We want a selfie drone for teenagers who fly from their phone and carry the thing in a jacket or small bag. It should be a little quadcopter with guards round the propellers and a camera in the nose, and it should fold up. Folded, it has to go in a 150 x 100 x 50 mm pouch. Keep it under 110 g. I need about four minutes in the air, height hold without thumb work, and live video over 2.4 GHz Wi-Fi; VGA is fine. The camera should tilt down at least 25 degrees by hand and stay where it's put.

It gets charged outside the aircraft on the USB lead we already sell, which takes one 3.7 V lithium cell with a BT2.0 plug (9 A continuous). Our battery safety file covers about 21 W average in flight, so stay around that. It will hit walls and people. From the side, a 5 mm rod mustn't get through the guard. Treat a bad landing as 3.8 N upward at one propeller, and it must not fold up or break. Each side should click open and shut and stay there; about 0.08 N·m by hand feels right.

We sell under our own name and have it made under contract, 60,000 a year. Shelf price is about $35, so I need it boxed at the factory for around $11. The maker is a toy moulder with a hand assembly line. Their moulds can have four slides at most, and nobody solders on the final line: boards and motors arrive with their wires on, and the line plugs, presses, sticks and screws. Batteries get swapped by the user without tools.

## Design

**What the pouch and the battery allow**

Four propellers with guards make a flat thing much wider than 100 mm, so the fold comes first. The mass comes next, because a single 3.7 V cell at 21 W leaves little lift to spare. I aim below 100 g, not at the 110 g limit.

I choose 58 mm propellers, 65 mm apart along each side and 105.5 mm across. At 26 g of thrust each, which includes the downwash on the arms, the disc is 2640 mm² and the ideal power is about 1.6 W. A small moulded propeller does perhaps 58 % as well, so the shaft needs 2.8 W: 1.9 mN·m at 14,100 rpm. Four of those at about 55 % through motor and gears take 20.4 W, and the radio adds 0.8 W. That is the 21 W. Propellers of 66 mm would need less power, but the folded craft would grow to about 147 x 97 mm, with almost nothing left in the pouch and more guard to carry.

**Folding it like a book**

One option is to hinge the body itself down the middle. The cell is 25 mm wide and the board 37 mm, so both would straddle the hinge or sit to one side. I keep a narrow rigid body, 40 mm wide, with a guarded wing of two rotors on each side that folds down under the belly.

The place of the fold axis decides the folded thickness. With the axes at the body's sides, 20 mm out, the folded wings would measure 62 mm across. With the axes 10.3 mm from the middle and 10.1 mm up, the wings meet underside to underside with 0.4 mm between them, 42.4 mm across. For that, the belly's lower edges are rounded to 9.7 mm about the fold axes, and the wing's inner wall rolls round them at 10.2 mm.

The wing's height counts twice in that thickness. An upright motor with a 23 mm can and 3 mm of shaft needs a 26 mm wing, or 52 mm folded. So the motors lie in the arms and drive the propellers through bevel gears, and the wing is 21 mm high.

**Drive**

The price decides the motor. Four brushless motors need four three-phase controllers; a brushed coreless motor needs one transistor. I take the 8.5 x 23 mm size at 6.1 g. A 12-tooth pinion and a 22-tooth gear, module 0.4, ask it for 1.9 / 1.83 = 1.04 mN·m, about 1.2 with losses, at 25,900 rpm. At the rotor the motor is rated for 2.7 mN·m, and 3.4 at the 3 A limit.

The pinion is PA6 and the gear acetal, both moulded. The gear sits above the pinion, so tooth force and lift push the same way and a collar on the shaft runs on the upper bush. The shaft is hardened 420 steel, headed and ground, in two bronze bushes. Pinion, gear and propeller each press onto a knurl up to a stop, so the line needs no gauges.

**The wing as one moulding**

Guard, floor, two arms and hinge blocks are one polypropylene part. PP is light and takes repeated bending, which a guard needs more than stiffness. The part is symmetrical end to end, so the same moulding turned round serves the other side: one tool, not two. It uses all four slides, three for the latticed outer walls and one for the detent bores. The wall next to the body stays plain.

The outer walls are 1 mm thick with two rows of triangles, 7 wide and 6.4 high. The largest rod that passes is 4.2 mm, and about 4.4 mm in the rounded corners. The blades clear the nearest posts on the wall by about 1.7 mm. A PP cover closes each arm from below with three screws. Its lugs enter the gear housing's bore and line up the two bushes.

**Hinges for a bad landing**

Each wing has two hinge blocks with 4.6 mm trunnions, trapped between the body shells. Open, the block bears up against the rim of the upper shell, so lift never works against the click. The 3.8 N landing acts 42.5 mm from the axis: 0.16 N·m. The rim is about 9.2 mm out, so it takes 17.6 N if one block carries everything, over roughly 10.5 x 1.1 mm, or 1.5 MPa.

The click comes from a sprung acetal plunger in each block, riding over a cam in the upper shell. The spring gives 7 N, the ramp is 35 degrees, and the nose's centre is 4.8 mm from the axis. Two plungers then give 2 x 7 x 4.8 x tan 35° = 47 mN·m without friction, and about 70 with a friction of 0.2. Friction of the plungers in their bores should bring it to 80 or more. These springs also press the shells apart, so a screw stands on each side of every hinge, eight in all.

**Body, camera and battery**

The shells, door and nose panel are ABS, for stiffness and gloss, with 1.1 mm walls in the shells. The camera sits in a nose panel that turns on two pins caught in the seam. An O-ring squeezed on each pin holds the angle, from level to 30 degrees down.

The cell is a bought 500 mAh pouch, 8 x 25 x 33 mm, rated 10 A. In hover the motors draw about 6 A from it and the radio 0.3 A, so landing with about a fifth left gives 0.4 Ah / 6.3 A = 3.8 minutes. It lies on foam in a bay under the flight board, behind a door with two hooks and a sprung latch. Its socket hangs on short leads, so the user mates the plug outside the bay with both halves in the fingers.

The flight board has an inertial sensor, a barometer under foam for height hold, and a transistor and current shunt for each motor. It holds the four motors to 8.6 A together, because of the 9 A plug. The Wi-Fi module is bought, on foam tape behind the nose. Motor leads leave each wing along the fold axis through a slotted trunnion, so folding only twists them, and they end in plugs.

**Order on the line**

Each wing is finished first: springs and plungers, shafts and motors, covers, then propellers. The module and board go into the lower shell, the wings drop into their saddles, and the motors and the data lead are plugged in while the top is open. The nose panel and its ribbon follow, then the upper shell, and eight screws from below. Undoing those eight opens the body again; for a gear, the propeller and the arm cover come off and the motor swings aside on its leads, but a new motor also needs the body open, to reach its plug.

**Check against the brief**

- Pouch of 150 x 100 x 50 mm: met, 133 x 88.6 x 42.4 mm folded, over the button and with the nose panel tilted.
- Mass under 110 g: met as drawn, 97 g without finger grilles.
- Four minutes and 21 W: worked out at 3.8 minutes and 21 W without finger grilles, so about four minutes with nothing to spare; both figures are to be tested.
- Height hold and live video: to be tested. The camera's 0.3 megapixel is VGA, and the module works at 2.4 GHz. The radio's 3.3 V supply is to be measured on the first boards.
- Camera tilt: 30 degrees against 25, met; the holding friction is to be tested.
- Charging lead: met, one 3.7 V cell with a BT2.0 plug. Motors at 8.6 A plus about 0.3 A for the radio leave almost no margin to 9 A, so the error of the current limit has to be worked out and the limit set lower to cover it.
- 5 mm rod from the side: met, 4.4 mm at worst.
- Hitting walls and people: missed. Fingers can reach the blades from above and below, and about 3 N on the rim brings it to a blade. The grilles against both have to be worked out together with the lift, within the 21 W.
- 3.8 N landing: low stress at the stop; the arm's root, trunnions and shell screws are still to be worked out, and the whole hinge is to be tested.
- Click at 0.08 N·m: estimated, to be tested.
- Four slides, no soldering on the final line, battery swap without tools: met.
- 60,000 a year at $11: not costed; parts, moulding and assembly need prices before tooling. Brushed motors, one frame tool for both sides and moulded gears serve it.

The weak spots are my own trades. Full throttle gives an estimated 132 g on a full cell but only 111 g near the end, against 104 g to hover, so it climbs poorly then. The guard is a fence, open above and below, and soft: I expect about 3 N on the rim to bring it to a blade, and the controller then cuts all four motors after 0.2 s. That is too late for a finger or a face, so before I release it for tooling, each wing needs a grille above and below its propellers that keeps fingers out and holds the rim off the blades in a crash. With only 111 - 104 = 7 g to spare near the end, lift, power and flight time then have to be worked out again. The model doesn't have these grilles yet: its propellers are still open above and below. The detent springs load the seam all its life, and it may creep open slightly; the long-term load on the screws' bosses has to be worked out, and longer screws fitted if it is too high. The lens stands 1.4 mm proud of the nose and meets a flat wall first, so the camera has to move back by more than that, or the nose needs a bumper round it.

design.py (build123d, millimetres) builds the pieces and their assembly, and ends with product, the parts list, where each made piece names the folder of its shop programs. Its other words: bodies: what moves as one, the first standing still; joins: how the copies of a body hold; joints: a tree, each at 0 in the pose drawn; holds_by: the pair that keeps a setting, or hand, or load; lifted: off the floor for this move; stops: copies that meet at the end of a range; couples: gears, screws, belts and cables; followers: pushed along until they touch; springs: their two ends; cables: drawn only; order: each copy with the way it comes from, and how far; show: about six seconds of the product at work; limbs: a latch, tab or flap that bends as part of its piece; yearly: how many are made in a year; spec: the ratings, loads, sizes and flows of such a product; turn: leaves its place by turning; drives: what moves each axis; tools: tool points with their payload; balances: it walks, flies, swims or balances. Part 1 of 2:

FILE: design.py
"""Foldable caged selfie quadcopter. The nose points to -y, so the aircraft's left wing lies at +x."""
from functools import cache
from math import acos, asin, atan, atan2, cos, pi, radians, sin, sqrt, tan

from build123d import *


# Mouldings
WALL = 1.1
DRAFT = 0.6
LEAN = tan(radians(DRAFT))
SIDES = (1, -1)
CORNERS = [(sx, sy) for sx in SIDES for sy in SIDES]
UP = (Align.CENTER, Align.CENTER, Align.MIN)
DOWN = (Align.CENTER, Align.CENTER, Align.MAX)

# Body
HALF_L, BODY_X = 65, 20
BELLY_Z, BELLY_R, SEAM_Z = 0.4, 9.7, 14.3
EAVE_Z, RIDGE_Z, RIDGE_X = 20.2, 23.3, 5.3
BROW_Y, NOSE_Z = -39, 20.8  # the ridge falls from the brow to the nose
SHOULDER_X, SHOULDER_RUN, SHOULDER_RISE = 15, 14, 1.1
VENT_X, VENT_Y, VENT_PITCH, VENT_L, VENT_W, VENT_ANGLE = 11.8, -14.6, 14.6, 15.6, 3.1, 55
BUTTON_Y, BUTTON_R, BUTTON_SLIT, BUTTON_RISE = -17.2, 4.1, 0.9, 0.7
TONGUE_W, TONGUE_ROOT_Y, BUTTON_SWING = 4.8, -8, 3.1
SCOOP_R, SCOOP_DEPTH = 6.5, 1.3
STEP_W, STEP_H = 1.2, 0.9  # the seam steps up beside the nose panel
TOWER_X, TOWER_Y, TOWER_D, WELL_D, TOWER_FLOOR, TOWER_SOCKET = 13.5, 47, 6, 4, 1.2, 0.8
SHELL_BOSS_D = 3.8
CORNER_X, CORNER_Y, CORNER_Z, CORNER_WELL_D, CORNER_WEB = 16.4, 24.3, 13, 3.3, 1.8  # screws at the bay's corners hold the seam shut against the detents
CORNER_PILOT_L, CAP_END_X = 6.6, 13.9  # the inner caps stop short of the corner towers

# Screws
SHELL_SCREW, COVER_SCREW, BOARD_SCREW = (1.7, 6), (1.4, 5), (1.4, 4)  # diameter, length; the corner screws are like the covers'
SHELL_PILOT, SHELL_CLEAR, SMALL_PILOT, SMALL_CLEAR, SMALL_BOSS_D = 1.35, 1.9, 1.1, 1.6, 2.9

# Nose panel and camera
PANEL_X, PANEL_Z, PANEL_T, PANEL_GAP, SILL_Z = 14.2, 6.2, 1.3, 0.2, 5.8
PANEL_BACK = PANEL_T - HALF_L
TAB_W, TAB_H = 8, 0.8
LENS_Z, LENS_D, LENS_OUT, LENS_GLASS_D = 11.5, 7, 1.4, 2
HOOD_W, HOOD_RISE, HOOD_DEPTH = 8.4, 5, 0.7
CAMERA_W, CAMERA_T, CAMERA_Y = 8, 4.5, PANEL_BACK + 0.5
LENS_L = CAMERA_Y + HALF_L + LENS_OUT
TILT_Y, TILT_RANGE, TILT_PIN_D, TILT_PIN_X = -61.8, 30, 2, 17
RING_CORD, RING_EYE_D, PIVOT_T, PIVOT_BACK_Y = 1, 3.6, 2.2, -59
TILT_STOP_Y = TILT_Y + (PANEL_BACK - TILT_Y) * cos(radians(TILT_RANGE)) + (SEAM_Z - PANEL_Z) * sin(radians(TILT_RANGE))

# Guard frame
FRAME_IN, FRAME_OUT, FRAME_H, FRAME_R, GUARD_WALL, INNER_WALL = 20.5, 85, 21, 15, 1, 1.1
TRI_W, TRI_H, TRI_PITCH, TRI_COUNT, TRI_BAND = 7, 6.4, 6.7, 8, 4.2
TRI_END_X, TRI_SIDE_Y = 29, 5.3  # the first triangle of an end wall, and of each half of the side wall
POST_D, END_POSTS, SIDE_POSTS, NOTCH_W, NOTCH_H = 1.2, (26.5, 43, 63, 77.7), (10.5, 31, 52), 2.8, 0.5
FLOOR_H, FLOOR_RIB, RING_R = 1.8, 1.1, 32.1
PIP_D, PIP_RISE, PIP_ANGLES, PIP_X = 1.4, 0.2, (27, 45, 63), 28  # ejector pips on each quarter of a ring, and on the middle rib

# Arm and gear housing
ROTOR_X, ROTOR_Y, MOTOR_Z = (FRAME_IN + FRAME_OUT) / 2, 32.5, 6.7
ARM_R, FLARE_X, FLARE_H = 5.3, 26, 6.7
SLOT_XS, SLOT_W, SLOT_IN, SLOT_LIP = (27.9, 34, 40, 44.2), 3.2, 1.2, 1.7
GRIP_X, GRIP_L, GRIP_W, GRIP_T, GRIP_SQUEEZE, GRIP_KEEL_Z = 26.8, 4, 3, 1.5, 0.3, 0.4  # the pad that holds a motor
HOUSING_R, HOUSING_WALL, HOUSING_TOP, HOUSING_BOTTOM = 5.8, 1, 13.4, 1
NECK_D, NECK_TOP, BREATHER_R, BREATHER_D, BREATHERS = 5, 15, 3.7, 1.5, 6
EAR_Y, EAR_Z, EAR_W, EAR_BOSS_TOP, GUSSET_W, GUSSET_TOP = 7.45, 1.3, 3.4, 8.4, 1, 11.5
LUG_W, LUG_T, LUG_H, LUG_PLAY, LUGS = 1.3, 0.9, 1.3, 0.01, 3  # the cover's pilot in the gear housing's bore
ROOT_SCREW_X, COVER_GAP = 21.7, 0.1

# Fold hinge and its detent
FOLD_X, FOLD_Z, FOLD_RANGE = 10.3, 10.1, 90
BLOCK_R, BLOCK_WALL, TONGUE_T, TONGUE_END_X = SEAM_Z - FOLD_Z, 1, 1, 8
TRUNNION_D, TRUNNION_L, EYE_D, LEAD_SLOT_W, LEAD_SLOT_TOP = 4.6, 1.8, 4.8, 1.6, 11.2
GAP_Y, SADDLE_T = ARM_R + 0.3, 1.2  # half the gap that takes a hinge block
KEEL_X, KEEL_TOP = FOLD_X - (FOLD_Z - MOTOR_Z + TONGUE_T), 6.2  # a folded wing stops here
PLUNGER_H, PLUNGER_W, PLUNGER_PLAY, LEG_T, LEG_L = 3, 3.5, 0.2, 0.9, 5.9
PLUNGER_REACH, PLUNGER_OUT, PLUNGER_IN = 6.3, 0.8, 1.3  # its tip from the fold axis, and how far it can move from there
BARB_X, BARB_OUT, BARB_H, BARB_LAND, BARB_L = 10.5, 0.65, 1.4, 0.3, 1.3  # they snap into windows in the bore and keep the plunger
CAM_R, CAM_T, CAM_TOE, RAMP_ANGLE, ARCH_X, ARCH_Z = 5.5, 1.5, 0.5, 35, 2.2, 15  # the ramps let go up to a friction of 0.3
SPRING_D, SPRING_WIRE, SPRING_COILS, SPRING_FREE, SPRING_L, SPRING_X = 2.9, 0.45, 8, 9, 7, 12.1  # 7 N as fitted

# Drive
MOTOR_D, MOTOR_L, MOTOR_SHAFT_D, MOTOR_SHAFT_OUT = 8.5, 23, 1, 3  # the shaft stands at the back of its end play, where the teeth push it
MOTOR_X = ROTOR_X - 5.55  # front face of the can
SEAT_PLAY, CRUSH_W, CRUSH = 0.2, 0.9, 0.04  # a crush rib takes up the seat's play and holds the can against its front shoulder
GRIP_Z = MOTOR_Z - MOTOR_D / 2 - GRIP_T + GRIP_SQUEEZE
MODULE, PINION_TEETH, GEAR_TEETH, SHIFT, BACKLASH, PRESSURE_ANGLE, DEDENDUM = 0.4, 12, 22, 0.2, 0.12, 20, 1.4
GEAR_R, TOOTH_IN = MODULE * GEAR_TEETH / 2, 3
PINION_HUB_D, PINION_BACK, PINION_NOSE, PINION_ROOM_D = 2.5, 4.9, 2, 6.6  # back and nose from the rotor's axis; the nose's gate scar clears the gear's hub
PINION_FLOOR = ROTOR_X - MOTOR_X - MOTOR_SHAFT_OUT  # the motor's shaft bottoms here, which sets the mounting distance
GEAR_HUB_D, GEAR_BACK, GEAR_WEB = 3.3, 4, 1.1
BUSH_BORE, BUSH_D, BUSH_L, LOWER_BUSH_Z, UPPER_BUSH_Z = 1.5, 3, 2.5, 1.9, 11.7
FLOAT_UP, FLOAT_DOWN = 0.08, 0.04  # lift runs the collar on the upper bush; pushed down, the hub lands on the lower one with backlash to spare
SHAFT_D, SHAFT_Z, SHAFT_CLEAR, COLLAR_D, COLLAR_T = 1.47, 1.7, 1.9, 2.4, 0.6
COLLAR_Z = UPPER_BUSH_Z - FLOAT_UP - COLLAR_T  # the gear is pressed up to it
PILOT_D, SHOULDER_Z = 1, 17.9  # the tip that shows in the hub, and the shoulder that stops the propeller
KNURL_D, KNURL_Z, TIP_KNURL_Z = 1.56, (7.2, 10.4), (15.5, 17.7)  # the tip's knurl is ground flush, to pass the bush
PUSH_FIT, KNURL_FIT = 0.05, 0.08  # moulded bores are this much under a trapped bush or can, and under a knurl's crests
GEAR_BORE, PINION_BORE, PROP_BORE = KNURL_D - KNURL_FIT, MOTOR_SHAFT_D - KNURL_FIT, SHAFT_D - KNURL_FIT

# Propeller
PROP_R, BLADES, HUB_D, HUB_Z, HUB_TOP = 29, 3, 4.4, 15.3, 18.7
BLADE_LEAD, BLADE_TRAIL, BLADE_KNEE, BLADE_TIP_TRAIL = 1.5, -7.4, 7.8, -6.6  # the plan, across and along the blade
# Radius; height of leading and trailing edge; greatest thickness, and the share of the chord at which it lies. The root is deep, for the blade's pull.
BLADE_ROWS = ((0, 18.3, 13.4, 2.5, 0.18), (5, 18.3, 13.4, 1.7, 0.22), (10, 18.2, 13.6, 1.2, 0.27), (20, 17.9, 14.1, 0.95, 0.3), (30, 17.5, 14.6, 0.9, 0.3))
BLADE_CAMBER, BLADE_WALL = 0.5, 0.82  # the wall is the least depth at which PP fills
RELIEF_R, RELIEF_BEVEL = NECK_D / 2 + 0.1, 1  # over the housing's neck the blades' roots end level with the hub
CHORD_STATIONS = {0: 0.4, 0.02: 0.7, 0.07: 0.97, 0.18: 1, 0.3: 1, 0.45: 1, 0.6: 1, 0.75: 1, 0.87: 0.97, 0.94: 0.78, 1: 0.4}  # share of the chord: what the rounded edges leave of the wall
ROTORS = (("front left", 1, -1, 82), ("rear left", 1, 1, 76), ("front right", -1, -1, 102), ("rear right", -1, 1, 55))  # side, end, angle of a blade

# Battery, bay and door
FLOOR_Z = BELLY_Z + WALL
CELL_W, CELL_L, CELL_T, CELL_TAPE, CELL_Y = 25, 33, 8, 3, -21.6  # an 802530 pouch with its protection board
CELL_PLAY, CELL_GAP, CELL_DROP = 0.5, 2, 0.6  # room on each side; air and room to swell, where the foam lies; over the door's rails
CUSHION_T, FENCE_T, FENCE_H = 3, 1.1, 3
CELL_Z, CELL_END = FLOOR_Z + CELL_GAP, CELL_Y + CELL_L
BAY_X, BAY_Y, BAY_Z, BAY_RIBS, SEAT_Y, DOOR_GAP = 14, 23, CELL_Z + CELL_T, (-15, 5), 21, 0.1
HOOK_X, HOOK_W, HOOK_L, CATCH_PLAY, OVERTRAVEL = 8.5, 3, 1.5, 0.15, 0.6  # the latch's end goes in this much further, to click
LATCH_W, LATCH_T, LATCH_TOP, LATCH_Y, LATCH_BARB, NAIL_R = 6.6, 1.1, 8.5, -26.6, 0.8, 2
LOUVRE_W, LOUVRE_L, LOUVRE_X, LOUVRE_PITCH = 1.4, 8, 10.5, 10
PAIR_Y, WINDOW_X = 20, 8.5  # the mated plug lies behind the cell, under a window in the bay's roof

# Electronics
BOARD_W, BOARD_L, BOARD_R, BOARD_T, BOARD_Z = 37, 44, 2, 1, 14
BOARD_HOLE_D, BOARD_HOLE_X, BOARD_HOLE_Y = 1.8, 16.2, 19.5  # the screws stand beside the bay, clear of the cell
BOARD_TOP = BOARD_Z + BOARD_T
POWER_PITCH, DATA_PITCH, DATA_PINS = 2, 1.25, 4  # HY 2.0 and Molex PicoBlade pitches
POWER_PIN_HOLE, DATA_PIN_HOLE, CELL_PIN_HOLE = 0.75, 0.5, 1.3
MOTOR_SOCKET_Y, DATA_SOCKET_X, DATA_SOCKET_Y, INLET_X, INLET_Y = 4.5, -5.4, -10.7, 4.6, 14.2  # middles of the pin rows
HY_W, HY_H, HY_BACK, HY_MOUTH, PLUG_OUT, PLUG_GRIP = 6, 5, 1.35, 6.25, 1.7, 0.04
BT_W, BT_H, BT_BACK, BT_MOUTH, BT_PITCH, BT_HANDLE = 6.4, 3.8, 1.5, 6, 2.8, 5.5  # BT2.0 battery connector
PAIR_X, PAIR_Z = (BT_BACK + BT_MOUTH + BT_HANDLE) / 2, FLOOR_Z + BT_W / 2
MOTOR_LEAD_D, CELL_LEAD_D, DATA_LEAD_D = 0.7, 1.2, 0.6  # 28, 22 and 30 AWG
PICO_W, PICO_H, PICO_BACK, PICO_MOUTH = 6.75, 3.4, 1.05, 4.45
SWITCH_W, SWITCH_H, SWITCH_BODY_H, SWITCH_BUTTON_D, SWITCH_TRAVEL = 6, 4.3, 3.5, 3.5, 0.25
SWITCH_Y, PEG_D, PEG_PLAY = -18, 2, 0.35  # no stack of tolerances holds the switch down
BARO_Y, BARO_SIZE, FOAM_W, FOAM_L, FOAM_R, FOAM_T = -5, (2.5, 2, 1), 6, 4.4, 0.5, 3
WIFI_W, WIFI_L, WIFI_T, WIFI_Y = 19, 17, 0.8, -48.4
PAD_W, PAD_L, PAD_R, PAD_T = 16, 14, 1, 1
WIFI_Z = FLOOR_Z + PAD_T
WIFI_DATA_Y, WIFI_RIBBON_Y, RIBBON_W, RIBBON_T, RIBBON_END_L, RIBBON_SEAT = 6.2, -4, 9.5, 0.3, 6, 0.8  # both sockets of the module face up


def drafted(plan, root, tip):
    """A plan that has its full size at the height root and narrows toward tip by the draft."""
    with BuildPart() as shape:
        extrude(plan, abs(tip - root), taper=DRAFT)
        if tip < root:
            mirror(about=Plane.XY, mode=Mode.REPLACE)
    return shape.part.moved(Location((0, 0, root)))


def rib(x0, x1, y0, y1, root, tip):
    """A rectangular rib, pad or pocket with draft."""
    with BuildSketch() as plan:
        with Locations(((x0 + x1) / 2, (y0 + y1) / 2)):
            Rectangle(abs(x1 - x0), abs(y1 - y0))
    return drafted(plan.sketch, root, tip)


def boss(d, root, tip):
    """A round boss or hole with draft, on the z axis."""
    way = 1 if tip > root else -1
    return Solid.make_cone(d / 2, d / 2 - abs(tip - root) * LEAN, abs(tip - root), Plane((0, 0, root), x_dir=(1, 0, 0), z_dir=(0, 0, way)))


def lead_in(d, mouth, way, size=0.3):
    """The chamfer at the mouth of a bore on the z axis that runs the given way."""
    return Solid.make_cone(d / 2 + size, d / 2 - 0.1, size + 0.1, Plane((0, 0, mouth), x_dir=(1, 0, 0), z_dir=(0, 0, way)))


def pad(x0, x1, y0, y1, z0, z1):
    """A low pad or window that needs no draft."""
    return Solid.make_box(abs(x1 - x0), abs(y1 - y0), abs(z1 - z0), Plane((min(x0, x1), min(y0, y1), min(z0, z1))))


def rod(d, start, end):
    run = Vector(end) - Vector(start)
    return Solid.make_cylinder(d / 2, run.length, Plane(start, z_dir=run))


def outline(points):
    with BuildSketch() as sketch:
        with BuildLine():
            Polyline(*points, close=True)
        make_face()
    return sketch.sketch


def symmetric(points):
    return [*points, *[(-x, z) for x, z in reversed(points)]]


def along_y(section, y0, y1):
    """A section in x and z, drawn out from y0 to y1."""
    with BuildPart() as shape:
        extrude(Plane.XZ.offset(-y0) * section, abs(y1 - y0), dir=(0, y1 - y0, 0))
    return shape.part


def along_x(section, x0, x1):
    """A section in y and z, drawn out from x0 to x1."""
    with BuildPart() as shape:
        extrude(Plane.YZ.offset(x0) * section, abs(x1 - x0), dir=(x1 - x0, 0, 0))
    return shape.part


@cache
def upper_hull(inset):
    """The faceted back of the body, from the seam up."""
    side, end, top = BODY_X - inset, HALF_L - inset, RIDGE_Z - inset
    lean = (EAVE_Z - SEAM_Z) * LEAN
    eave = EAVE_Z - inset + inset * (RIDGE_Z - EAVE_Z) / (BODY_X - RIDGE_X)
    with BuildSketch() as section:
        add(outline(symmetric([(side, SEAM_Z), (side - lean, eave), (RIDGE_X, top)])))
        fillet([v for v in section.vertices() if abs(v.Y - eave) < 0.01], 0.5)
    profile = outline([(end, SEAM_Z), (end - lean * 1.7, top + 1), (BROW_Y + 10, top + 10 * (RIDGE_Z - NOSE_Z) / (HALF_L + BROW_Y)),
                       (lean - end, NOSE_Z - inset * 0.9), (-end, SEAM_Z)])
    level = EAVE_Z - inset
    bank = SHOULDER_X - inset / 4
    with BuildPart() as hull:
        add(along_y(section.sketch, -HALF_L - 1, HALF_L + 1))
        add(along_x(profile, -BODY_X - 1, BODY_X + 1), mode=Mode.INTERSECT)
        for s in SIDES:  # the shoulders beside the nose
            shoulder = outline([(s * (BODY_X + 1), level - 0.4), (s * bank, level), (s * (bank - 0.7), level + 0.45), (s * (bank - 4), level + 1), (s * (BODY_X + 1), level + 1)])
            run = Vector(0, SHOULDER_RUN, SHOULDER_RISE)
            extrude(Plane.XZ.offset(HALF_L) * shoulder, 2 * run.length, dir=run, mode=Mode.SUBTRACT)
        with Locations((0, PANEL_BACK - 0.5, NOSE_Z - SCOOP_DEPTH + SCOOP_R)):  # nail scoop
            Sphere(SCOOP_R + inset, rotation=(0, 90, 0), mode=Mode.SUBTRACT)
    return hull.part


@cache
def lower_hull(inset):
    """The belly, whose edges are rounded about the fold axes."""
    side, end, floor = BODY_X - inset, HALF_L - inset, BELLY_Z + inset
    lean = (SEAM_Z - floor) * LEAN
    with BuildSketch() as section:
        add(outline(symmetric([(side - lean, floor), (side, SEAM_Z)])))
        fillet(section.vertices().group_by(Axis.Y)[0], BELLY_R - inset)
    with BuildPart() as hull:
        add(along_y(section.sketch, -HALF_L - 1, HALF_L + 1))
        add(along_x(outline(symmetric([(end - lean - LEAN, floor - 1), (end + LEAN, SEAM_Z + 1)])), -BODY_X - 1, BODY_X + 1), mode=Mode.INTERSECT)
    return hull.part


def nose_opening(root, tip, back):
    return rib(-PANEL_X - PANEL_GAP, PANEL_X + PANEL_GAP, -HALF_L - 2, back, root, tip)


def seam_steps(play):
    edge = PANEL_X + PANEL_GAP
    return [pad(s * (edge - 5 * play), s * (edge + STEP_W + play), -HALF_L - 5 * play, WALL - HALF_L + play, SEAM_Z - 5 * play, SEAM_Z + STEP_H + play) for s in SIDES]


def tilt_eyes():
    """A seat for the friction ring and a journal for the pin, on each side."""
    edge = PANEL_X + PANEL_GAP
    return [rod(d, (s * (edge - 0.1), TILT_Y, SEAM_Z), (s * (edge + length), TILT_Y, SEAM_Z))
            for s in SIDES for d, length in ((RING_EYE_D, RING_CORD + 0.2), (TILT_PIN_D + 0.2, PIVOT_T + 0.1))]


def trunnion_eyes(way):
    """The eyes on both fold axes, with a lead-in on the half that lies that way."""
    with BuildSketch() as eye:
        with Locations((FOLD_X, FOLD_Z), (-FOLD_X, FOLD_Z)):
            Circle(EYE_D / 2)
        for s in SIDES:
            add(outline([(s * FOLD_X + x, FOLD_Z + way * z) for x, z in symmetric([(EYE_D / 2 + 0.4, -0.1), (EYE_D / 2 - 0.2, 0.5)])]))
    reach = GAP_Y + SADDLE_T + 0.3
    return [along_y(eye.sketch, e * ROTOR_Y - reach, e * ROTOR_Y + reach) for e in SIDES]


def detent_cam():
    """An arch with a cam on each leg: a ramp for the open wing, a dwell, and a ramp for the folded one."""
    nose, ramp = PLUNGER_H / 2, radians(RAMP_ANGLE)
    offset = (PLUNGER_REACH - nose) * cos(ramp) + nose  # of each ramp from the fold axis
    crest = ramp - acos(offset / CAM_R)

    def foot(aside):
        return (offset - aside * sin(ramp)) / cos(ramp)

    def at(inward, upward):
        return FOLD_X - inward, FOLD_Z + upward

    with BuildSketch() as cam:
        with BuildLine():
            Polyline((0, ARCH_Z), (ARCH_X - 0.1, ARCH_Z), (ARCH_X, FOLD_Z - CAM_TOE), at(foot(-CAM_TOE), -CAM_TOE), at(CAM_R * cos(crest), CAM_R * sin(crest)))
            RadiusArc(at(CAM_R * cos(crest), CAM_R * sin(crest)), at(CAM_R * sin(crest), CAM_R * cos(crest)), CAM_R)
            Polyline(at(CAM_R * sin(crest), CAM_R * cos(crest)), at(0.1, foot(0.1)), (FOLD_X, RIDGE_Z), (0, RIDGE_Z), (0, ARCH_Z))
        make_face()
        mirror(about=Plane.YZ)
    with BuildPart() as arch:
        add(along_y(cam.sketch, -CAM_T, CAM_T))
        add(rib(-BODY_X, BODY_X, -CAM_T / 2, CAM_T / 2, RIDGE_Z, FOLD_Z - CAM_TOE - 0.1), mode=Mode.INTERSECT)
    return arch.part


def corner_screw_places():
    return [(sx * CORNER_X, sy * CORNER_Y) for sx, sy in CORNERS]


@cache
def make_upper_shell():
    edge = PANEL_X + PANEL_GAP
    with BuildPart() as inside:
        with Locations(*[(sx * TOWER_X, sy * TOWER_Y) for sx, sy in CORNERS]):
            add(boss(SHELL_BOSS_D + 0.2, RIDGE_Z, SEAM_Z))
        for s in SIDES:
            add(rib(s * (edge - 0.1), s * (edge + PIVOT_T + 0.1), -HALF_L, PIVOT_BACK_Y, RIDGE_Z, SEAM_Z))
            with Locations((0, s * ROTOR_Y)):
                add(detent_cam())
        for sx, sy in CORNERS:  # caps over the trunnions; their outer edges locate in the lower shell
            for y in (ROTOR_Y - GAP_Y - SADDLE_T / 2, ROTOR_Y + GAP_Y + SADDLE_T / 2):
                add(rib(sx * (FOLD_X - 4.2), sx * (BODY_X - WALL - 0.05), sy * y - 0.65, sy * y + 0.65, RIDGE_Z, FOLD_Z))
                add(rib(sx * FOLD_X, sx * BODY_X, sy * y - 0.65, sy * y + 0.65, RIDGE_Z, SEAM_Z))
            add(rib(sx * CAP_END_X, sx * BODY_X, sy * CORNER_Y, sy * ROTOR_Y, FOLD_Z, CORNER_Z), mode=Mode.SUBTRACT)
            add(rib(sx * (CORNER_X - CORNER_WEB / 2), sx * (CORNER_X + CORNER_WEB / 2), sy * CORNER_Y, sy * (ROTOR_Y - GAP_Y - SADDLE_T / 2), RIDGE_Z, CORNER_Z))
        with Locations(*corner_screw_places()):  # a boss on each inner cap
            add(boss(SMALL_BOSS_D + 0.2, RIDGE_Z, CORNER_Z))
        with Locations((0, SWITCH_Y)):
            add(boss(PEG_D, RIDGE_Z, BOARD_TOP + SWITCH_H + PEG_PLAY))
    with BuildPart() as room:
        add(upper_hull(WALL))
        add(inside.part, mode=Mode.SUBTRACT)
    with BuildPart() as shell:
        add(upper_hull(0))
        add(room.part, mode=Mode.SUBTRACT)
        add(inside.part & pad(-BODY_X, BODY_X, -HALF_L, HALF_L, 0, SEAM_Z))
        dome_r = BUTTON_R - 0.2
        ball_r = (dome_r ** 2 + BUTTON_RISE ** 2) / (2 * BUTTON_RISE)
        with BuildSketch(Plane.XZ.offset(-BUTTON_Y)):
            with BuildLine():
                Polyline((0, RIDGE_Z + BUTTON_RISE), (0, RIDGE_Z), (dome_r, RIDGE_Z))
                RadiusArc((0, RIDGE_Z + BUTTON_RISE), (dome_r, RIDGE_Z), ball_r)
            make_face()
        revolve(axis=Axis((0, BUTTON_Y, 0), (0, 0, 1)))
        with BuildSketch(Plane.XY.offset(RIDGE_Z + 1)):  # the slit that frees the button's tongue
            for more, mode in ((BUTTON_SLIT, Mode.ADD), (0, Mode.SUBTRACT)):
                with Locations((0, BUTTON_Y)):
                    Circle(BUTTON_R + more, mode=mode)
                    Rectangle(TONGUE_W + 2 * more, TONGUE_ROOT_Y - BUTTON_Y, align=(Align.CENTER, Align.MIN), mode=mode)
            with Locations(*[(s * (TONGUE_W + BUTTON_SLIT) / 2, TONGUE_ROOT_Y) for s in SIDES]):
                Circle(BUTTON_SLIT / 2)
        extrude(amount=-3, mode=Mode.SUBTRACT)
        with BuildSketch(Plane.XY.offset(RIDGE_Z + 1)):
            with Locations(*[(VENT_X, VENT_Y + k * VENT_PITCH) for k in range(3)]):
                SlotOverall(VENT_L, VENT_W, rotation=VENT_ANGLE)
            mirror(about=Plane.YZ)
        extrude(amount=-5.5, mode=Mode.SUBTRACT)
        add([nose_opening(SEAM_Z, RIDGE_Z, PANEL_BACK + 0.07), *seam_steps(0.1)], mode=Mode.SUBTRACT)
        add([*tilt_eyes(), *trunnion_eyes(1)], mode=Mode.SUBTRACT)
        with Locations(*[(sx * TOWER_X, sy * TOWER_Y) for sx, sy in CORNERS]):
            add([rod(SHELL_PILOT, (0, 0, SEAM_Z), (0, 0, SEAM_Z + SHELL_SCREW[1] - 0.4)), lead_in(SHELL_PILOT, SEAM_Z, 1)], mode=Mode.SUBTRACT)
        with Locations(*corner_screw_places()):
            add([boss(SMALL_PILOT + 0.05, CORNER_Z, CORNER_Z + CORNER_PILOT_L), lead_in(SMALL_PILOT, CORNER_Z, 1, 0.2)], mode=Mode.SUBTRACT)
    return shell.part


def bay_room():
    return rib(-BAY_X - 0.1, BAY_X + 0.1, -BAY_Y - 0.1, BAY_Y + 0.1, 0, BAY_Z)


def hinge_gaps():
    return [rib(sx * (KEEL_X - 0.15), sx * (BODY_X + 2), sy * (ROTOR_Y - GAP_Y - 0.05), sy * (ROTOR_Y + GAP_Y + 0.05), SEAM_Z + 1, 0) for sx, sy in CORNERS]


def bay_slots():
    """Ways for the door's two hooks and for its latch."""
    top = BAY_Z + WALL + 1
    hooks = [rib(s * (HOOK_X - HOOK_W / 2 - 0.3), s * (HOOK_X + HOOK_W / 2 + 0.3), BAY_Y - 0.3, BAY_Y + HOOK_L + 0.3, top, FLOOR_Z) for s in SIDES]
    return [*hooks, rib(-LATCH_W / 2 - 0.3, LATCH_W / 2 + 0.3, LATCH_Y - 0.1, 1.5 - BAY_Y, top, 0)]


def cell_guides():
    """Ribs with a lead-in round the cell, a fence behind it, and the door's two seats beside its hooks."""
    side, front, back, root = CELL_W / 2 + CELL_PLAY, CELL_Y - CELL_PLAY, CELL_END + CELL_PLAY, BAY_Z + 0.3
    foot, edge_foot, fence_foot = FLOOR_Z + OVERTRAVEL, door_edge_z() + OVERTRAVEL, BAY_Z - FENCE_H
    with BuildPart() as guides:
        for s in SIDES:
            for y in BAY_RIBS:
                add(rib(s * side, s * (BAY_X + 0.6), y - 0.55, y + 0.55, root, edge_foot))
            add(rib(s * 7.5, s * 8.7, -BAY_Y - 0.5, front, root, foot))
            add(rib(s * side, s * (BAY_X + 0.6), SEAT_Y - 0.55, SEAT_Y + 0.55, root, 0) & lower_hull(WALL))
            add(along_y(outline([(s * side, edge_foot), (s * (side + 0.6), edge_foot), (s * side, edge_foot + 1.8)]), front + 1, back), mode=Mode.SUBTRACT)
        add(rib(-BAY_X - 0.6, BAY_X + 0.6, back, back + FENCE_T, root, fence_foot))
        for y, z, way in ((front, foot, -1), (back, fence_foot, 1)):
            add(along_x(outline([(y, z), (y + way * 0.5, z), (y, z + 1.5)]), -side, side), mode=Mode.SUBTRACT)
    return guides.part


def door_edge_z():
    """Height of the door's inner face at its long edges, where the belly curves up."""
    return FOLD_Z - sqrt((BELLY_R - WALL) ** 2 - (BAY_X - DOOR_GAP - FOLD_X) ** 2)


def screw_well():
    return boss(WELL_D + 0.25, 0, SEAM_Z - TOWER_FLOOR)


def corner_well():
    return boss(CORNER_WELL_D, 0, CORNER_Z - TOWER_FLOOR)


@cache
def make_lower_shell():
    edge, roof = PANEL_X + PANEL_GAP, BAY_Z + WALL
    towers = [(sx * TOWER_X, sy * TOWER_Y) for sx, sy in CORNERS]
    posts = [(sx * BOARD_HOLE_X, sy * BOARD_HOLE_Y) for sx, sy in CORNERS]
    with BuildPart() as bay:
        add(rib(-BAY_X - WALL - 0.1, BAY_X + WALL + 0.1, -BAY_Y - WALL - 0.1, BAY_Y + WALL + 0.1, 0, roof))
        fillet(bay.edges().group_by(Axis.Z)[-1], 1.5)
    with BuildPart() as inside:
        add(bay.part)
        with Locations(*posts):
            add(boss(SMALL_BOSS_D + 0.3, 0, BOARD_Z))
        with Locations(*towers):
            add(boss(TOWER_D + 0.3, 0, SEAM_Z + TOWER_SOCKET))
        corner_r = CORNER_WELL_D / 2 + WALL
        with Locations(*corner_screw_places()):
            add(boss(2 * corner_r, 0, CORNER_Z))
        for sx, sy in CORNERS:  # each corner tower joins the bay, the saddle, the wall and the board's post
            add(rib(sx * CORNER_X, sx * BODY_X, sy * (CORNER_Y - corner_r), sy * (CORNER_Y + corner_r), 0, CORNER_Z))
            add(rib(sx * BAY_X, sx * (CORNER_X + WALL / 2), sy * BOARD_HOLE_Y, sy * CORNER_Y, 0, CORNER_Z))
        for sx, sy in CORNERS:  # saddles for the trunnions, and the keel's edge
            span = GAP_Y + SADDLE_T + 0.1
            add(rib(sx * (KEEL_X - WALL), sx * BODY_X, sy * (ROTOR_Y - span), sy * (ROTOR_Y + span), 0, FOLD_Z))
            add(rib(sx * 3, sx * FOLD_X, sy * (ROTOR_Y - GAP_Y - 0.05), sy * (ROTOR_Y + GAP_Y + 0.05), SEAM_Z + 1, KEEL_TOP), mode=Mode.SUBTRACT)
            x = KEEL_X - WALL + 0.05  # a tie from the bay's end to the saddle
            add(rib(sx * x, sx * (x + 1.3), sy * BAY_Y, sy * (ROTOR_Y - span + 0.5), 0, FOLD_Z - 1.4))
            add(rib(sx * BOARD_HOLE_X, sx * BODY_X, sy * BOARD_HOLE_Y - 0.6, sy * BOARD_HOLE_Y + 0.6, 0, FOLD_Z))  # ties from the board's posts to the wall
        for s in SIDES:
            add(rib(s * edge, s * (edge + PIVOT_T + 0.15), -HALF_L, PIVOT_BACK_Y, 0, SEAM_Z))
            add(rib(s * (WIFI_W / 2 + 0.4), s * (WIFI_W / 2 + 1.7), TILT_STOP_Y - 0.07, TILT_STOP_Y + 7, 0, PANEL_Z + 1))  # stops of the tilt
    with BuildPart() as room:
        add(lower_hull(WALL))
        add(inside.part, mode=Mode.SUBTRACT)
    with BuildPart() as shell:
        add(lower_hull(0))
        add(room.part, mode=Mode.SUBTRACT)
        with Locations(*towers):
            add(boss(TOWER_D + 0.3 - 2 * SEAM_Z * LEAN, SEAM_Z, SEAM_Z + TOWER_SOCKET))
        add(seam_steps(0))
        add(bay_room(), mode=Mode.SUBTRACT)
        add(cell_guides())
        add([*hinge_gaps(), *bay_slots(), nose_opening(SEAM_Z + STEP_H, SILL_Z, PANEL_BACK), *tilt_eyes(), *trunnion_eyes(-1)], mode=Mode.SUBTRACT)
        with Locations((0, LATCH_Y, 0)):
            Cylinder(NAIL_R, FLOOR_Z + 1, align=UP, mode=Mode.SUBTRACT)
        with BuildSketch(Plane.XY.offset(BAY_Z - 0.1)):  # the window that passes the battery's socket on its leads, and vents over the cell
            start, stop = CELL_END + CELL_PLAY + FENCE_T + 0.2, BAY_Y - 0.7
            with Locations((0, (start + stop) / 2)):
                RectangleRounded(2 * WINDOW_X, stop - start, 1)
            with Locations((0, 3)), GridLocations(1, 4, 1, 4):
                SlotOverall(LOUVRE_L + 2, LOUVRE_W)
        extrude(amount=WALL + 0.2, mode=Mode.SUBTRACT)
        with Locations(*towers):
            add([screw_well(), rod(SHELL_CLEAR, (0, 0, 0), (0, 0, SEAM_Z)), boss(SHELL_BOSS_D + 0.25, SEAM_Z + TOWER_SOCKET, SEAM_Z)], mode=Mode.SUBTRACT)
        with Locations(*corner_screw_places()):
            add([corner_well(), rod(SMALL_CLEAR, (0, 0, 0), (0, 0, CORNER_Z))], mode=Mode.SUBTRACT)
        with Locations(*posts):
            add([rod(SMALL_PILOT, (0, 0, BOARD_Z - BOARD_SCREW[1] - 1), (0, 0, BOARD_Z)), lead_in(SMALL_PILOT, BOARD_Z, -1, 0.2)], mode=Mode.SUBTRACT)
    return shell.part


def latch_section(filled=False):
    """The door's U spring: up from the door, over, and down to a barb with a lead-in."""
    root, tip, ledge = -BAY_Y + 0.6, LATCH_Y + 0.2, FLOOR_Z + CATCH_PLAY
    outer = [(root, BELLY_Z), (root - 0.1, LATCH_TOP), (tip + 0.7, LATCH_TOP), (tip + 0.2, ledge + 2.9),
             (LATCH_Y - LATCH_BARB, ledge + 0.6), (LATCH_Y - LATCH_BARB, ledge), (tip, ledge), (tip, BELLY_Z)]
    inner = [(tip + LATCH_T, BELLY_Z), (tip + LATCH_T + 0.6, LATCH_TOP - LATCH_T), (root - LATCH_T - 0.1, LATCH_TOP - LATCH_T), (root - LATCH_T, BELLY_Z)]
    return outline(outer if filled else outer + inner)


def latch_draft():
    return rib(-LATCH_W / 2, LATCH_W / 2, LATCH_Y - 2, 0, BELLY_Z, LATCH_TOP)


@cache
def make_battery_door():
    end = BAY_Y - DOOR_GAP
    with BuildPart() as latch:
        add(along_x(latch_section(), -LATCH_W, LATCH_W))
        add(latch_draft(), mode=Mode.INTERSECT)
    with BuildPart() as door:
        add(lower_hull(0))
        add(lower_hull(WALL), mode=Mode.SUBTRACT)
        add(pad(DOOR_GAP - BAY_X, BAY_X - DOOR_GAP, -end, end, 0, BAY_Z), mode=Mode.INTERSECT)
        add(latch.part)
        hook = outline([(end - 1.3, FLOOR_Z), (end, FLOOR_Z), (end, FLOOR_Z + CATCH_PLAY), (BAY_Y + HOOK_L - 0.3, FLOOR_Z + CATCH_PLAY), (BAY_Y + HOOK_L, FLOOR_Z + 0.4),
                        (BAY_Y + HOOK_L, FLOOR_Z + 1.4), (end - 1.3, FLOOR_Z + 1.4)])
        for s in SIDES:
            add(along_x(hook, s * (HOOK_X - HOOK_W / 2), s * (HOOK_X + HOOK_W / 2)))
            add(rib(s * (PAD_W / 2 + 0.1), s * (PAD_W / 2 + 1.25), CELL_Y + 2, CELL_END - 1, FLOOR_Z - 0.2, CELL_Z - CELL_DROP))  # keeps the cell behind its fence in a crash
        with BuildSketch(Plane.XY.offset(BELLY_Z)):  # thumb grip
            with Locations((0, -17)), GridLocations(1, 2.4, 1, 3):
                SlotOverall(9, 1.2)
        extrude(amount=-0.2)
        with BuildSketch():  # air for the cell, beside and behind its foam
            with Locations((0, CELL_Y + CELL_L / 2)), GridLocations(2 * LOUVRE_X, LOUVRE_PITCH, 2, 3):
                SlotOverall(LOUVRE_L, LOUVRE_W, rotation=90)
            with Locations((0, CELL_END - 4)), GridLocations(1, 3, 1, 3):
                SlotOverall(LOUVRE_L + 4, LOUVRE_W)
        extrude(amount=CELL_Z, mode=Mode.SUBTRACT)
    return door.part


def panel_face():
    with BuildSketch() as face:
        with Locations((0, (PANEL_Z + NOSE_Z) / 2)):
            RectangleRounded(2 * PANEL_X, NOSE_Z - PANEL_Z, 0.6)
        with Locations((0, NOSE_Z)):
            RectangleRounded(TAB_W, 2 * TAB_H, 0.5)
    return face.sketch


@cache
def make_nose_panel():
    front = Plane.XZ.offset(HALF_L)
    with BuildPart() as panel:
        add(along_y(panel_face(), -HALF_L, PANEL_BACK))
        chamfer(panel.faces().sort_by(Axis.Y)[0].edges(), 0.25)
        with BuildSketch(Plane.XZ.offset(-PANEL_BACK)):  # the camera's pocket
            with Locations((0, LENS_Z)):
                Rectangle(CAMERA_W + 2.4, CAMERA_W + 2.4)
        extrude(amount=-1.8)
        with BuildSketch(Plane.XZ.offset(-CAMERA_Y)):
            with Locations((0, LENS_Z)):
                Rectangle(CAMERA_W + 0.1, CAMERA_W + 0.1)
        extrude(amount=-CAMERA_T, mode=Mode.SUBTRACT)
        with BuildSketch() as cheek:
            with Locations((TILT_Y, SEAM_Z)):
                Circle(1.7)
                Rectangle(TILT_Y - PANEL_BACK, 3.4, align=(Align.MAX, Align.CENTER))
        for s in SIDES:
            add(along_x(cheek.sketch, s * (PANEL_X - 1.2), s * PANEL_X))
            add(rod(TILT_PIN_D, (s * (PANEL_X - 0.5), TILT_Y, SEAM_Z), (s * TILT_PIN_X, TILT_Y, SEAM_Z)))
        chamfer([e for e in panel.edges().filter_by(GeomType.CIRCLE) if abs(e.arc_center.X) > TILT_PIN_X - 0.01], 0.3)
        with BuildSketch(front):
            with Locations((0, LENS_Z)):
                Circle(LENS_D / 2 + 0.15)
        extrude(amount=-LENS_L, mode=Mode.SUBTRACT)
        with BuildSketch() as hood:  # a shallow U round the lens that runs out upward
            with Locations((0, LENS_Z)):
                Circle(HOOD_W / 2)
                Rectangle(HOOD_W, HOOD_RISE, align=(Align.CENTER, Align.MIN))
        ramp = outline([(y - HALF_L, z) for y, z in ((-0.1, LENS_Z + HOOD_RISE), (0, LENS_Z + HOOD_RISE), (HOOD_DEPTH, LENS_Z), (HOOD_DEPTH, PANEL_Z), (-0.1, PANEL_Z))])
        add(along_y(hood.sketch, -HALF_L - 1, PANEL_BACK) & along_x(ramp, -LENS_D, LENS_D), mode=Mode.SUBTRACT)
    return panel.part


def frame_plan(inner, inset):
    with BuildSketch() as plan:
        with Locations((FRAME_IN + inner, 0)):
            Rectangle(FRAME_OUT - FRAME_IN - inner - inset, 2 * (HALF_L - inset), align=(Align.MIN, Align.CENTER))
        fillet(plan.vertices().group_by(Axis.X)[-1], FRAME_R - inset)
    return plan.sketch


@cache
def frame_room():
    """What the guard wall encloses; it widens up and down from the floor."""
    with BuildPart() as room:
        for z in (-1, FRAME_H + 1):
            relief = abs(z - MOTOR_Z) * LEAN
            add(drafted(frame_plan(INNER_WALL - relief, GUARD_WALL - relief), z, MOTOR_Z))
    return room.part


def lattice(first, posts):
    """Two rows of triangles and the rim notches, in the plane of a wall."""
    with BuildSketch() as holes:
        for k in range(TRI_COUNT):
            at, near, far = first + k * TRI_PITCH, TRI_BAND / 2, TRI_BAND / 2 + TRI_H
            base, apex = (far, near) if k % 2 else (near, far)
            for s in SIDES:
                add(outline([(at - TRI_W / 2, FRAME_H / 2 + s * base), (at + TRI_W / 2, FRAME_H / 2 + s * base), (at, FRAME_H / 2 + s * apex)]))
        with Locations(*[(at, z) for at in posts for z in (0, FRAME_H)]):
            Rectangle(NOTCH_W, 2 * NOTCH_H)
    return holes.sketch


def post_places():
    """Where the ejector posts stand on the wall's inner face."""
    corner_x, corner_y, r = FRAME_OUT - FRAME_R, HALF_L - FRAME_R, FRAME_R - GUARD_WALL
    half = [(x, corner_y + sqrt(r * r - max(x - corner_x, 0) ** 2)) for x in END_POSTS]
    half += [(corner_x + sqrt(r * r - max(y - corner_y, 0) ** 2), y) for y in SIDE_POSTS]
    half += [(FRAME_IN + INNER_WALL, y) for y in SIDE_POSTS]
    return [(x, s * y) for x, y in half for s in SIDES]


def pip_places():
    r = RING_R - FLOOR_RIB / 2
    rings = [(ROTOR_X + sx * r * cos(radians(a)), end * ROTOR_Y + sy * r * sin(radians(a))) for end in SIDES for sx, sy in CORNERS for a in PIP_ANGLES]
    return rings + [(ROTOR_X + s * PIP_X, 0) for s in SIDES]


def arm_slots(way):
    """Four cooling slots on each shoulder of the motor tube, above or below. Below, the first pair stops short of the motor's pad."""
    starts = [GRIP_W / 2 + 1.2 if way < 0 and x == SLOT_XS[0] else SLOT_IN for x in SLOT_XS]
    with BuildSketch() as plan:
        with Locations(*[(x, s * (start + 4)) for x, start in zip(SLOT_XS, starts) for s in SIDES]):
            SlotOverall(8, SLOT_W, rotation=90)
    return [drafted(face, MOTOR_Z + way * (ARM_R + 0.5), MOTOR_Z + way * SLOT_LIP) for face in plan.sketch.faces()]


def block_section(radius, left, right, bottom):
    """The hinge block's side view: round above the fold axis, square below."""
    with BuildSketch() as section:
        add(outline([(left + (FOLD_Z - bottom) * LEAN * (1 if radius == BLOCK_R else -1), bottom), (right, bottom), (right, FOLD_Z + radius), (left + 0.05, FOLD_Z + radius), (left, FOLD_Z)]))
        fillet(section.vertices().group_by(Axis.Y)[-1].sort_by(Axis.X)[0], radius - 0.3)
    return section.sketch


@cache
def arm_body():
    """The upper half of an arm, on y = 0: hinge block, flared root, motor tube and gear housing."""
    with BuildPart() as hinge_block:
        add(along_y(block_section(BLOCK_R, FOLD_X - BLOCK_R, FRAME_IN + 0.6, MOTOR_Z), -ARM_R - 1, ARM_R + 1))
        add(rib(0, FLARE_X, -ARM_R, ARM_R, FOLD_Z, SEAM_Z + 1) + rib(0, FLARE_X, -ARM_R, ARM_R, FOLD_Z, 0), mode=Mode.INTERSECT)
        corner = FOLD_X - BLOCK_R - 0.1  # relieved where it passes the cam
        add(along_y(outline([(corner, MOTOR_Z), (corner + 0.8, MOTOR_Z), (corner, MOTOR_Z + 0.8)]), -CAM_T, CAM_T), mode=Mode.SUBTRACT)
        add(rib(FOLD_X + 0.7, BODY_X - 2, -PLUNGER_W / 2, PLUNGER_W / 2, SEAM_Z + 0.1, SEAM_Z - 1.4), mode=Mode.SUBTRACT)  # evens the wall over the plunger
    with BuildPart() as arm:
        with BuildSketch(Plane.YZ.offset(FRAME_IN + 0.6)):
            with Locations((0, MOTOR_Z)):
                Ellipse(ARM_R + 0.3, FLARE_H + 0.5)
        with BuildSketch(Plane.YZ.offset((FRAME_IN + FLARE_X) / 2)):
            with Locations((0, MOTOR_Z)):
                Ellipse(ARM_R + 0.1, (FLARE_H + ARM_R) / 2)
        with BuildSketch(Plane.YZ.offset(FLARE_X)):
            with Locations((0, MOTOR_Z)):
                Ellipse(ARM_R - 0.15, ARM_R - 0.1)
        loft()
        add(rod(2 * ARM_R, (FRAME_IN + 0.8, 0, MOTOR_Z), (ROTOR_X, 0, MOTOR_Z)))
        split(bisect_by=Plane.XY.offset(MOTOR_Z))
        add(hinge_block.part)
        with BuildPart(Plane.XY, mode=Mode.PRIVATE) as trunnions:
            add(rod(TRUNNION_D, (FOLD_X, -ARM_R - TRUNNION_L, FOLD_Z), (FOLD_X, ARM_R + TRUNNION_L, FOLD_Z)))
            chamfer(trunnions.edges().filter_by(GeomType.CIRCLE), 0.3)
        add(trunnions.part)
        with BuildSketch(Plane.XZ) as housing:
            add(outline([(ROTOR_X + r, z) for r, z in ((0, MOTOR_Z), (HOUSING_R, MOTOR_Z), (HOUSING_R - 0.08, HOUSING_TOP), (NECK_D / 2 + 0.3, HOUSING_TOP),
                                                       (NECK_D / 2 - 0.2, NECK_TOP), (0, NECK_TOP))]))
            fillet(housing.vertices().sort_by_distance((ROTOR_X + HOUSING_R, HOUSING_TOP, 0))[0], 0.6)
        revolve(axis=Axis((ROTOR_X, 0, 0), (0, 0, 1)))
        add(pad(ROTOR_X - 0.9, ROTOR_X + 0.9, -EAR_Y, EAR_Y, MOTOR_Z, EAR_BOSS_TOP - 0.2))
        with Locations((ROTOR_X, EAR_Y), (ROTOR_X, -EAR_Y)):
            add([boss(SMALL_BOSS_D, MOTOR_Z, EAR_BOSS_TOP), boss(SMALL_BOSS_D, MOTOR_Z, EAR_Z + WALL)])
        gussets = outline(symmetric([(EAR_Y + 0.5, EAR_BOSS_TOP - 0.3), (HOUSING_R - 0.2, GUSSET_TOP)]))  # they blend the bosses into the housing
        add(along_x(gussets, ROTOR_X - GUSSET_W / 2, ROTOR_X + GUSSET_W / 2))
    return arm.part


def motor_seat():
    """Half in the frame and half in the cover, with a shoulder at each end of the can."""
    return [rod(MOTOR_D - PUSH_FIT, (MOTOR_X - MOTOR_L - SEAT_PLAY, 0, MOTOR_Z), (MOTOR_X, 0, MOTOR_Z)), rod(PINION_ROOM_D, (MOTOR_X, 0, MOTOR_Z), (ROTOR_X, 0, MOTOR_Z))]


def plunger_bore():
    """It guides the plunger on all four sides, and its floor seats the spring."""
    mouth = FOLD_X - BLOCK_R - 0.1
    with BuildSketch() as section:
        Rectangle(PLUNGER_H + 2 * PLUNGER_PLAY, PLUNGER_W + 2 * PLUNGER_PLAY)
    return drafted(section.sketch, 0, SPRING_X + SPRING_L - mouth).moved(Location((mouth, 0, FOLD_Z), (0, 90, 0)))

@cache
def arm_hollow():
    """All that the lower core forms in an arm."""
    barrel, side, ceiling = PLUNGER_W / 2 + PLUNGER_PLAY + 0.85, ARM_R - BLOCK_WALL, HOUSING_TOP - HOUSING_WALL
    with BuildPart() as hollow:
        add(along_y(block_section(BLOCK_R - BLOCK_WALL, FOLD_X - BLOCK_R + 1.2, FRAME_IN, MOTOR_Z), -ARM_R, ARM_R))
        add(rib(0, FRAME_IN - 0.2, -side, side, MOTOR_Z, SEAM_Z), mode=Mode.INTERSECT)
        add(rod(MOTOR_D - 0.3, (FRAME_IN - 1, 0, MOTOR_Z), (MOTOR_X - MOTOR_L, 0, MOTOR_Z)))
        add(motor_seat())
        add(rib(0, FRAME_IN + 0.3, -barrel - 0.07, barrel + 0.07, SEAM_Z, MOTOR_Z), mode=Mode.SUBTRACT)  # the plunger's barrel, with a way for the leads on each side
        with Locations((ROOT_SCREW_X, 0)):
            add(boss(SMALL_BOSS_D + 0.2, SEAM_Z, MOTOR_Z), mode=Mode.SUBTRACT)
        tail = MOTOR_X - MOTOR_L + CRUSH  # the crush rib, with a ramp for the can's rim
        crush_rib = outline([(ROOT_SCREW_X, MOTOR_Z + 1), (tail - 0.6, MOTOR_Z + 1), (tail, MOTOR_Z + 3.3), (tail, SEAM_Z), (ROOT_SCREW_X, SEAM_Z)])
        add(along_y(crush_rib, -CRUSH_W / 2, CRUSH_W / 2), mode=Mode.SUBTRACT)
        for s in SIDES:
            add(rib(BARB_X - PLUNGER_OUT - 0.04, BARB_X + BARB_L - 0.2 + PLUNGER_IN, s * (PLUNGER_W / 2 - 0.1), s * (barrel + 0.3), MOTOR_Z, FOLD_Z + BARB_H / 2 + 0.3))  # the barb's window
            left, right, out = FOLD_X - LEAD_SLOT_W / 2, FOLD_X + LEAD_SLOT_W / 2, ARM_R + TRUNNION_L + 0.5
            slot = [(left, side - 0.3), (right + 1.1, side - 0.3), (right, side + 0.8), (right, out), (left, out)]  # the leads' way, flared for their bend
            add(drafted(outline([(x, s * y) for x, y in slot][::s]), MOTOR_Z, LEAD_SLOT_TOP))
        with Locations((ROTOR_X, 0)):
            add(boss(2 * (HOUSING_R - HOUSING_WALL), MOTOR_Z, ceiling))
            add(boss(NECK_D, ceiling + 0.1, UPPER_BUSH_Z + 0.2), mode=Mode.SUBTRACT)
            add([rod(BUSH_D - PUSH_FIT, (0, 0, UPPER_BUSH_Z), (0, 0, UPPER_BUSH_Z + BUSH_L)), lead_in(BUSH_D - PUSH_FIT, UPPER_BUSH_Z + 0.2, 1, 0.2),
                 rod(SHAFT_CLEAR, (0, 0, UPPER_BUSH_Z), (0, 0, NECK_TOP))])
        for x, y, z in cover_screw_places():
            with Locations((x, y)):
                mouth = z + (TONGUE_T if y == 0 else WALL)
                add([rod(SMALL_PILOT, (0, 0, mouth), (0, 0, z + COVER_SCREW[1] + 0.7)), lead_in(SMALL_PILOT, mouth, 1, 0.2)])
    return hollow.part


def cover_screw_places():
    return [(ROOT_SCREW_X, 0, MOTOR_Z - TONGUE_T), (ROTOR_X, EAR_Y, EAR_Z), (ROTOR_X, -EAR_Y, EAR_Z)]


@cache
def make_guard_frame():
    arms = [(0, s * ROTOR_Y) for s in SIDES]
    with BuildPart() as frame:
        extrude(frame_plan(0, 0), FRAME_H)
        add(along_y(outline([(FRAME_IN + (FOLD_Z + 1) * LEAN, -1), (FRAME_IN, FOLD_Z), (FRAME_IN + (FRAME_H + 1 - FOLD_Z) * LEAN, FRAME_H + 1),
                             (FRAME_IN - 1, FRAME_H + 1), (FRAME_IN - 1, -1)]), -HALF_L - 1, HALF_L + 1), mode=Mode.SUBTRACT)
        add(frame_room(), mode=Mode.SUBTRACT)
        side_wall = along_x(lattice(TRI_SIDE_Y, SIDE_POSTS), FRAME_OUT - 5, FRAME_OUT + 1)
        end_wall = along_y(lattice(TRI_END_X, END_POSTS), HALF_L - 7, HALF_L + 1)
        add([side_wall, end_wall, side_wall.mirror(Plane.XZ), end_wall.mirror(Plane.XZ)], mode=Mode.SUBTRACT)
        with Locations(*[(FRAME_IN, s * y, z) for y in SIDE_POSTS for s in SIDES for z in (0, FRAME_H)]):
            Box(4, NOTCH_W, 2 * NOTCH_H, mode=Mode.SUBTRACT)
        with Locations(*post_places()):
            add([boss(POST_D, MOTOR_Z, FRAME_H - 0.2), boss(POST_D, MOTOR_Z, NOTCH_H + 0.2)])
        with BuildSketch(Plane.XY.offset(MOTOR_Z)):  # the floor: a ring under each propeller, and straight ribs
            with Locations(*[(ROTOR_X, y) for _, y in arms]):
                Circle(RING_R)
                Circle(RING_R - FLOOR_RIB, mode=Mode.SUBTRACT)
                Rectangle(RING_R - 0.5, FLOOR_RIB, align=(Align.MIN, Align.CENTER))
            with Locations((ROTOR_X, 0)):
                Rectangle(FRAME_OUT - FRAME_IN - GUARD_WALL, FLOOR_RIB)
                Rectangle(FLOOR_RIB, 2 * (HALF_L - GUARD_WALL - 0.1))
        extrude(amount=FLOOR_H / 2, both=True)
        with Locations(*[(x, y, MOTOR_Z) for x, y in pip_places()]):
            Cylinder(PIP_D / 2, FLOOR_H + 2 * PIP_RISE)
        with Locations(*arms):  # room for the covers
            add(rib(FRAME_IN - 1, ROTOR_X, -ARM_R - COVER_GAP - 0.1, ARM_R + COVER_GAP + 0.1, -1, MOTOR_Z), mode=Mode.SUBTRACT)
            add(rod(2 * (HOUSING_R + COVER_GAP + 0.1), (ROTOR_X, 0, 0), (ROTOR_X, 0, MOTOR_Z)), mode=Mode.SUBTRACT)
            add(arm_body())
            add(arm_hollow(), mode=Mode.SUBTRACT)
            add(plunger_bore(), mode=Mode.SUBTRACT)
            add(arm_slots(1), mode=Mode.SUBTRACT)
        with Locations(*[(ROTOR_X, y, HOUSING_TOP + 1) for _, y in arms]), PolarLocations(BREATHER_R, BREATHERS):
            Cylinder(BREATHER_D / 2, HOUSING_WALL + 1.5, align=DOWN, mode=Mode.SUBTRACT)
    return frame.part


@cache
def cover_hollow():
    """All that the core forms in an arm cover."""
    floor = HOUSING_BOTTOM + HOUSING_WALL
    with BuildPart() as hollow:
        add(motor_seat())
        add(pad(GRIP_X - GRIP_L / 2 - 0.2, GRIP_X + GRIP_L / 2 + 0.2, -GRIP_W / 2 - 0.2, GRIP_W / 2 + 0.2, GRIP_Z, MOTOR_Z - 2))
        with Locations((ROTOR_X, 0)):
            add(boss(2 * (HOUSING_R - HOUSING_WALL), MOTOR_Z, floor))
            top = LOWER_BUSH_Z + BUSH_L - 0.8
            add(boss(NECK_D - 0.2, floor - 0.1, top), mode=Mode.SUBTRACT)
            add([rod(BUSH_D - PUSH_FIT, (0, 0, LOWER_BUSH_Z), (0, 0, MOTOR_Z)), lead_in(BUSH_D - PUSH_FIT, top, -1, 0.2)])
    return hollow.part


def pilot_lug():
    """A rib in the cover's cup that rises into the frame's bore, and so lines up the two bushes."""
    bore, floor, top = HOUSING_R - HOUSING_WALL, HOUSING_BOTTOM + HOUSING_WALL - 0.1, MOTOR_Z + LUG_H
    fit, inner = bore - LUG_PLAY, bore - LUG_T
    with BuildPart() as lug:
        with BuildSketch(Plane.XZ):
            add(outline([(inner - (top - floor) * LEAN, floor), (bore + 0.2, floor), (bore + 0.2, MOTOR_Z), (fit, MOTOR_Z), (fit - 0.01, top - 0.5), (fit - 0.3, top), (inner, top)]))
        revolve(axis=Axis.Z)
        add(rib(0, HOUSING_R, -LUG_W / 2, LUG_W / 2, floor, top), mode=Mode.INTERSECT)
    return lug.part


@cache
def make_arm_cover():
    tongue_z = MOTOR_Z - TONGUE_T
    with BuildPart() as cover:
        add(rod(2 * ARM_R, (ROOT_SCREW_X + 0.2, 0, MOTOR_Z), (ROTOR_X, 0, MOTOR_Z)))
        split(bisect_by=Plane.XY.offset(MOTOR_Z), keep=Keep.BOTTOM)
        add(along_y(outline([(ROOT_SCREW_X, MOTOR_Z), (ROOT_SCREW_X + 0.2, MOTOR_Z), (ROOT_SCREW_X + 0.3, 0), (ROOT_SCREW_X, 0)]), -ARM_R - 1, ARM_R + 1), mode=Mode.SUBTRACT)
        with BuildSketch(Plane.XZ) as cup:
            add(outline([(ROTOR_X + r, z) for r, z in ((0, MOTOR_Z), (HOUSING_R, MOTOR_Z), (HOUSING_R - 0.07, HOUSING_BOTTOM), (0, HOUSING_BOTTOM))]))
            fillet(cup.vertices().sort_by_distance((ROTOR_X + HOUSING_R, HOUSING_BOTTOM, 0))[0], 0.3)
        revolve(axis=Axis((ROTOR_X, 0, 0), (0, 0, 1)))
        with BuildSketch(Plane.XY.offset(EAR_Z)):
            with Locations((ROTOR_X, 0)):
                SlotCenterToCenter(2 * EAR_Y, EAR_W, rotation=90)
        extrude(amount=WALL)
        add(rib(ROTOR_X - EAR_W / 2, ROTOR_X + EAR_W / 2, -HOUSING_R - 0.1, HOUSING_R + 0.1, EAR_Z + WALL, MOTOR_Z))
        add(pad(TONGUE_END_X, ROOT_SCREW_X + 1, 0.15 - ARM_R, ARM_R - 0.15, tongue_z, MOTOR_Z))  # it closes the hinge block
        add(rib(GRIP_X - GRIP_L / 2 - 1.1, GRIP_X + GRIP_L / 2 + 1.1, -GRIP_W / 2 - 1.15, GRIP_W / 2 + 1.15, MOTOR_Z - 3, GRIP_KEEL_Z))  # round the motor's pad
        add([cover_hollow(), *arm_slots(-1)], mode=Mode.SUBTRACT)
        with Locations((ROOT_SCREW_X - 0.1, 0)):
            add(boss(SMALL_BOSS_D + 0.35, 0, tongue_z), mode=Mode.SUBTRACT)
        with Locations(*[(x, y) for x, y, _ in cover_screw_places()]):
            Cylinder(SMALL_CLEAR / 2, MOTOR_Z, align=UP, mode=Mode.SUBTRACT)
        with Locations((ROTOR_X, 0)):
            Cylinder(SHAFT_CLEAR / 2, MOTOR_Z, align=UP, mode=Mode.SUBTRACT)
            with PolarLocations(BREATHER_R, BREATHERS, start_angle=180 / BREATHERS):
                Cylinder(BREATHER_D / 2, HOUSING_BOTTOM + HOUSING_WALL + 0.5, align=UP, mode=Mode.SUBTRACT)
            with PolarLocations(0, LUGS):
                add(pilot_lug())
    return cover.part


def toothed_cone(teeth, mate, shift, near, far, phase):
    """Spherical involute bevel teeth about z, with the apex at the origin, between two planes."""
    pitch, slant = atan2(teeth, mate), MODULE * sqrt(teeth ** 2 + mate ** 2) / 2
    base = asin(sin(pitch) * cos(radians(PRESSURE_ANGLE)))
    root, tip = pitch - atan(MODULE * (DEDENDUM - shift) / slant), pitch + atan(MODULE * (1 + shift) / slant)

    def roll(cone):
        swing = acos(min(cos(cone) / cos(base), 1))
        return swing / sin(base) - atan(tan(swing) / sin(base))

    def point(tooth, side, cone, z):
        half = (pi / 2 + 2 * shift * tan(radians(PRESSURE_ANGLE)) - BACKLASH / MODULE / 2) / teeth + roll(pitch) - roll(cone)
        turn = radians(phase) + 2 * pi * tooth / teeth + side * half
        return z * tan(cone) * cos(turn), z * tan(cone) * sin(turn)

    low = max(root, base)
    with BuildPart() as cone:
        for z in (near, far):
            with BuildSketch(Plane.XY.offset(z)):
                with BuildLine():
                    for k in range(teeth):
                        for s in SIDES:
                            ThreePointArc(*[point(k, s, angle, z) for angle in (low, (low + tip) / 2, tip)])
                            if low > root:
                                Line(point(k, s, root, z), point(k, s, low, z))
                        Line(point(k, -1, tip, z), point(k, 1, tip, z))
                        Line(point(k, 1, root, z), point(k + 1, -1, root, z))
                make_face()
        loft(ruled=True)
    return cone.part


@cache
def make_pinion():
    with BuildPart() as pinion:
        add(toothed_cone(PINION_TEETH, GEAR_TEETH, SHIFT, TOOTH_IN, GEAR_R, 0))
        add(rod(PINION_HUB_D, (0, 0, PINION_NOSE), (0, 0, PINION_BACK)))
        add([rod(PINION_BORE, (0, 0, PINION_FLOOR), (0, 0, PINION_BACK)), lead_in(PINION_BORE, PINION_BACK, -1, 0.15)], mode=Mode.SUBTRACT)
    return pinion.part
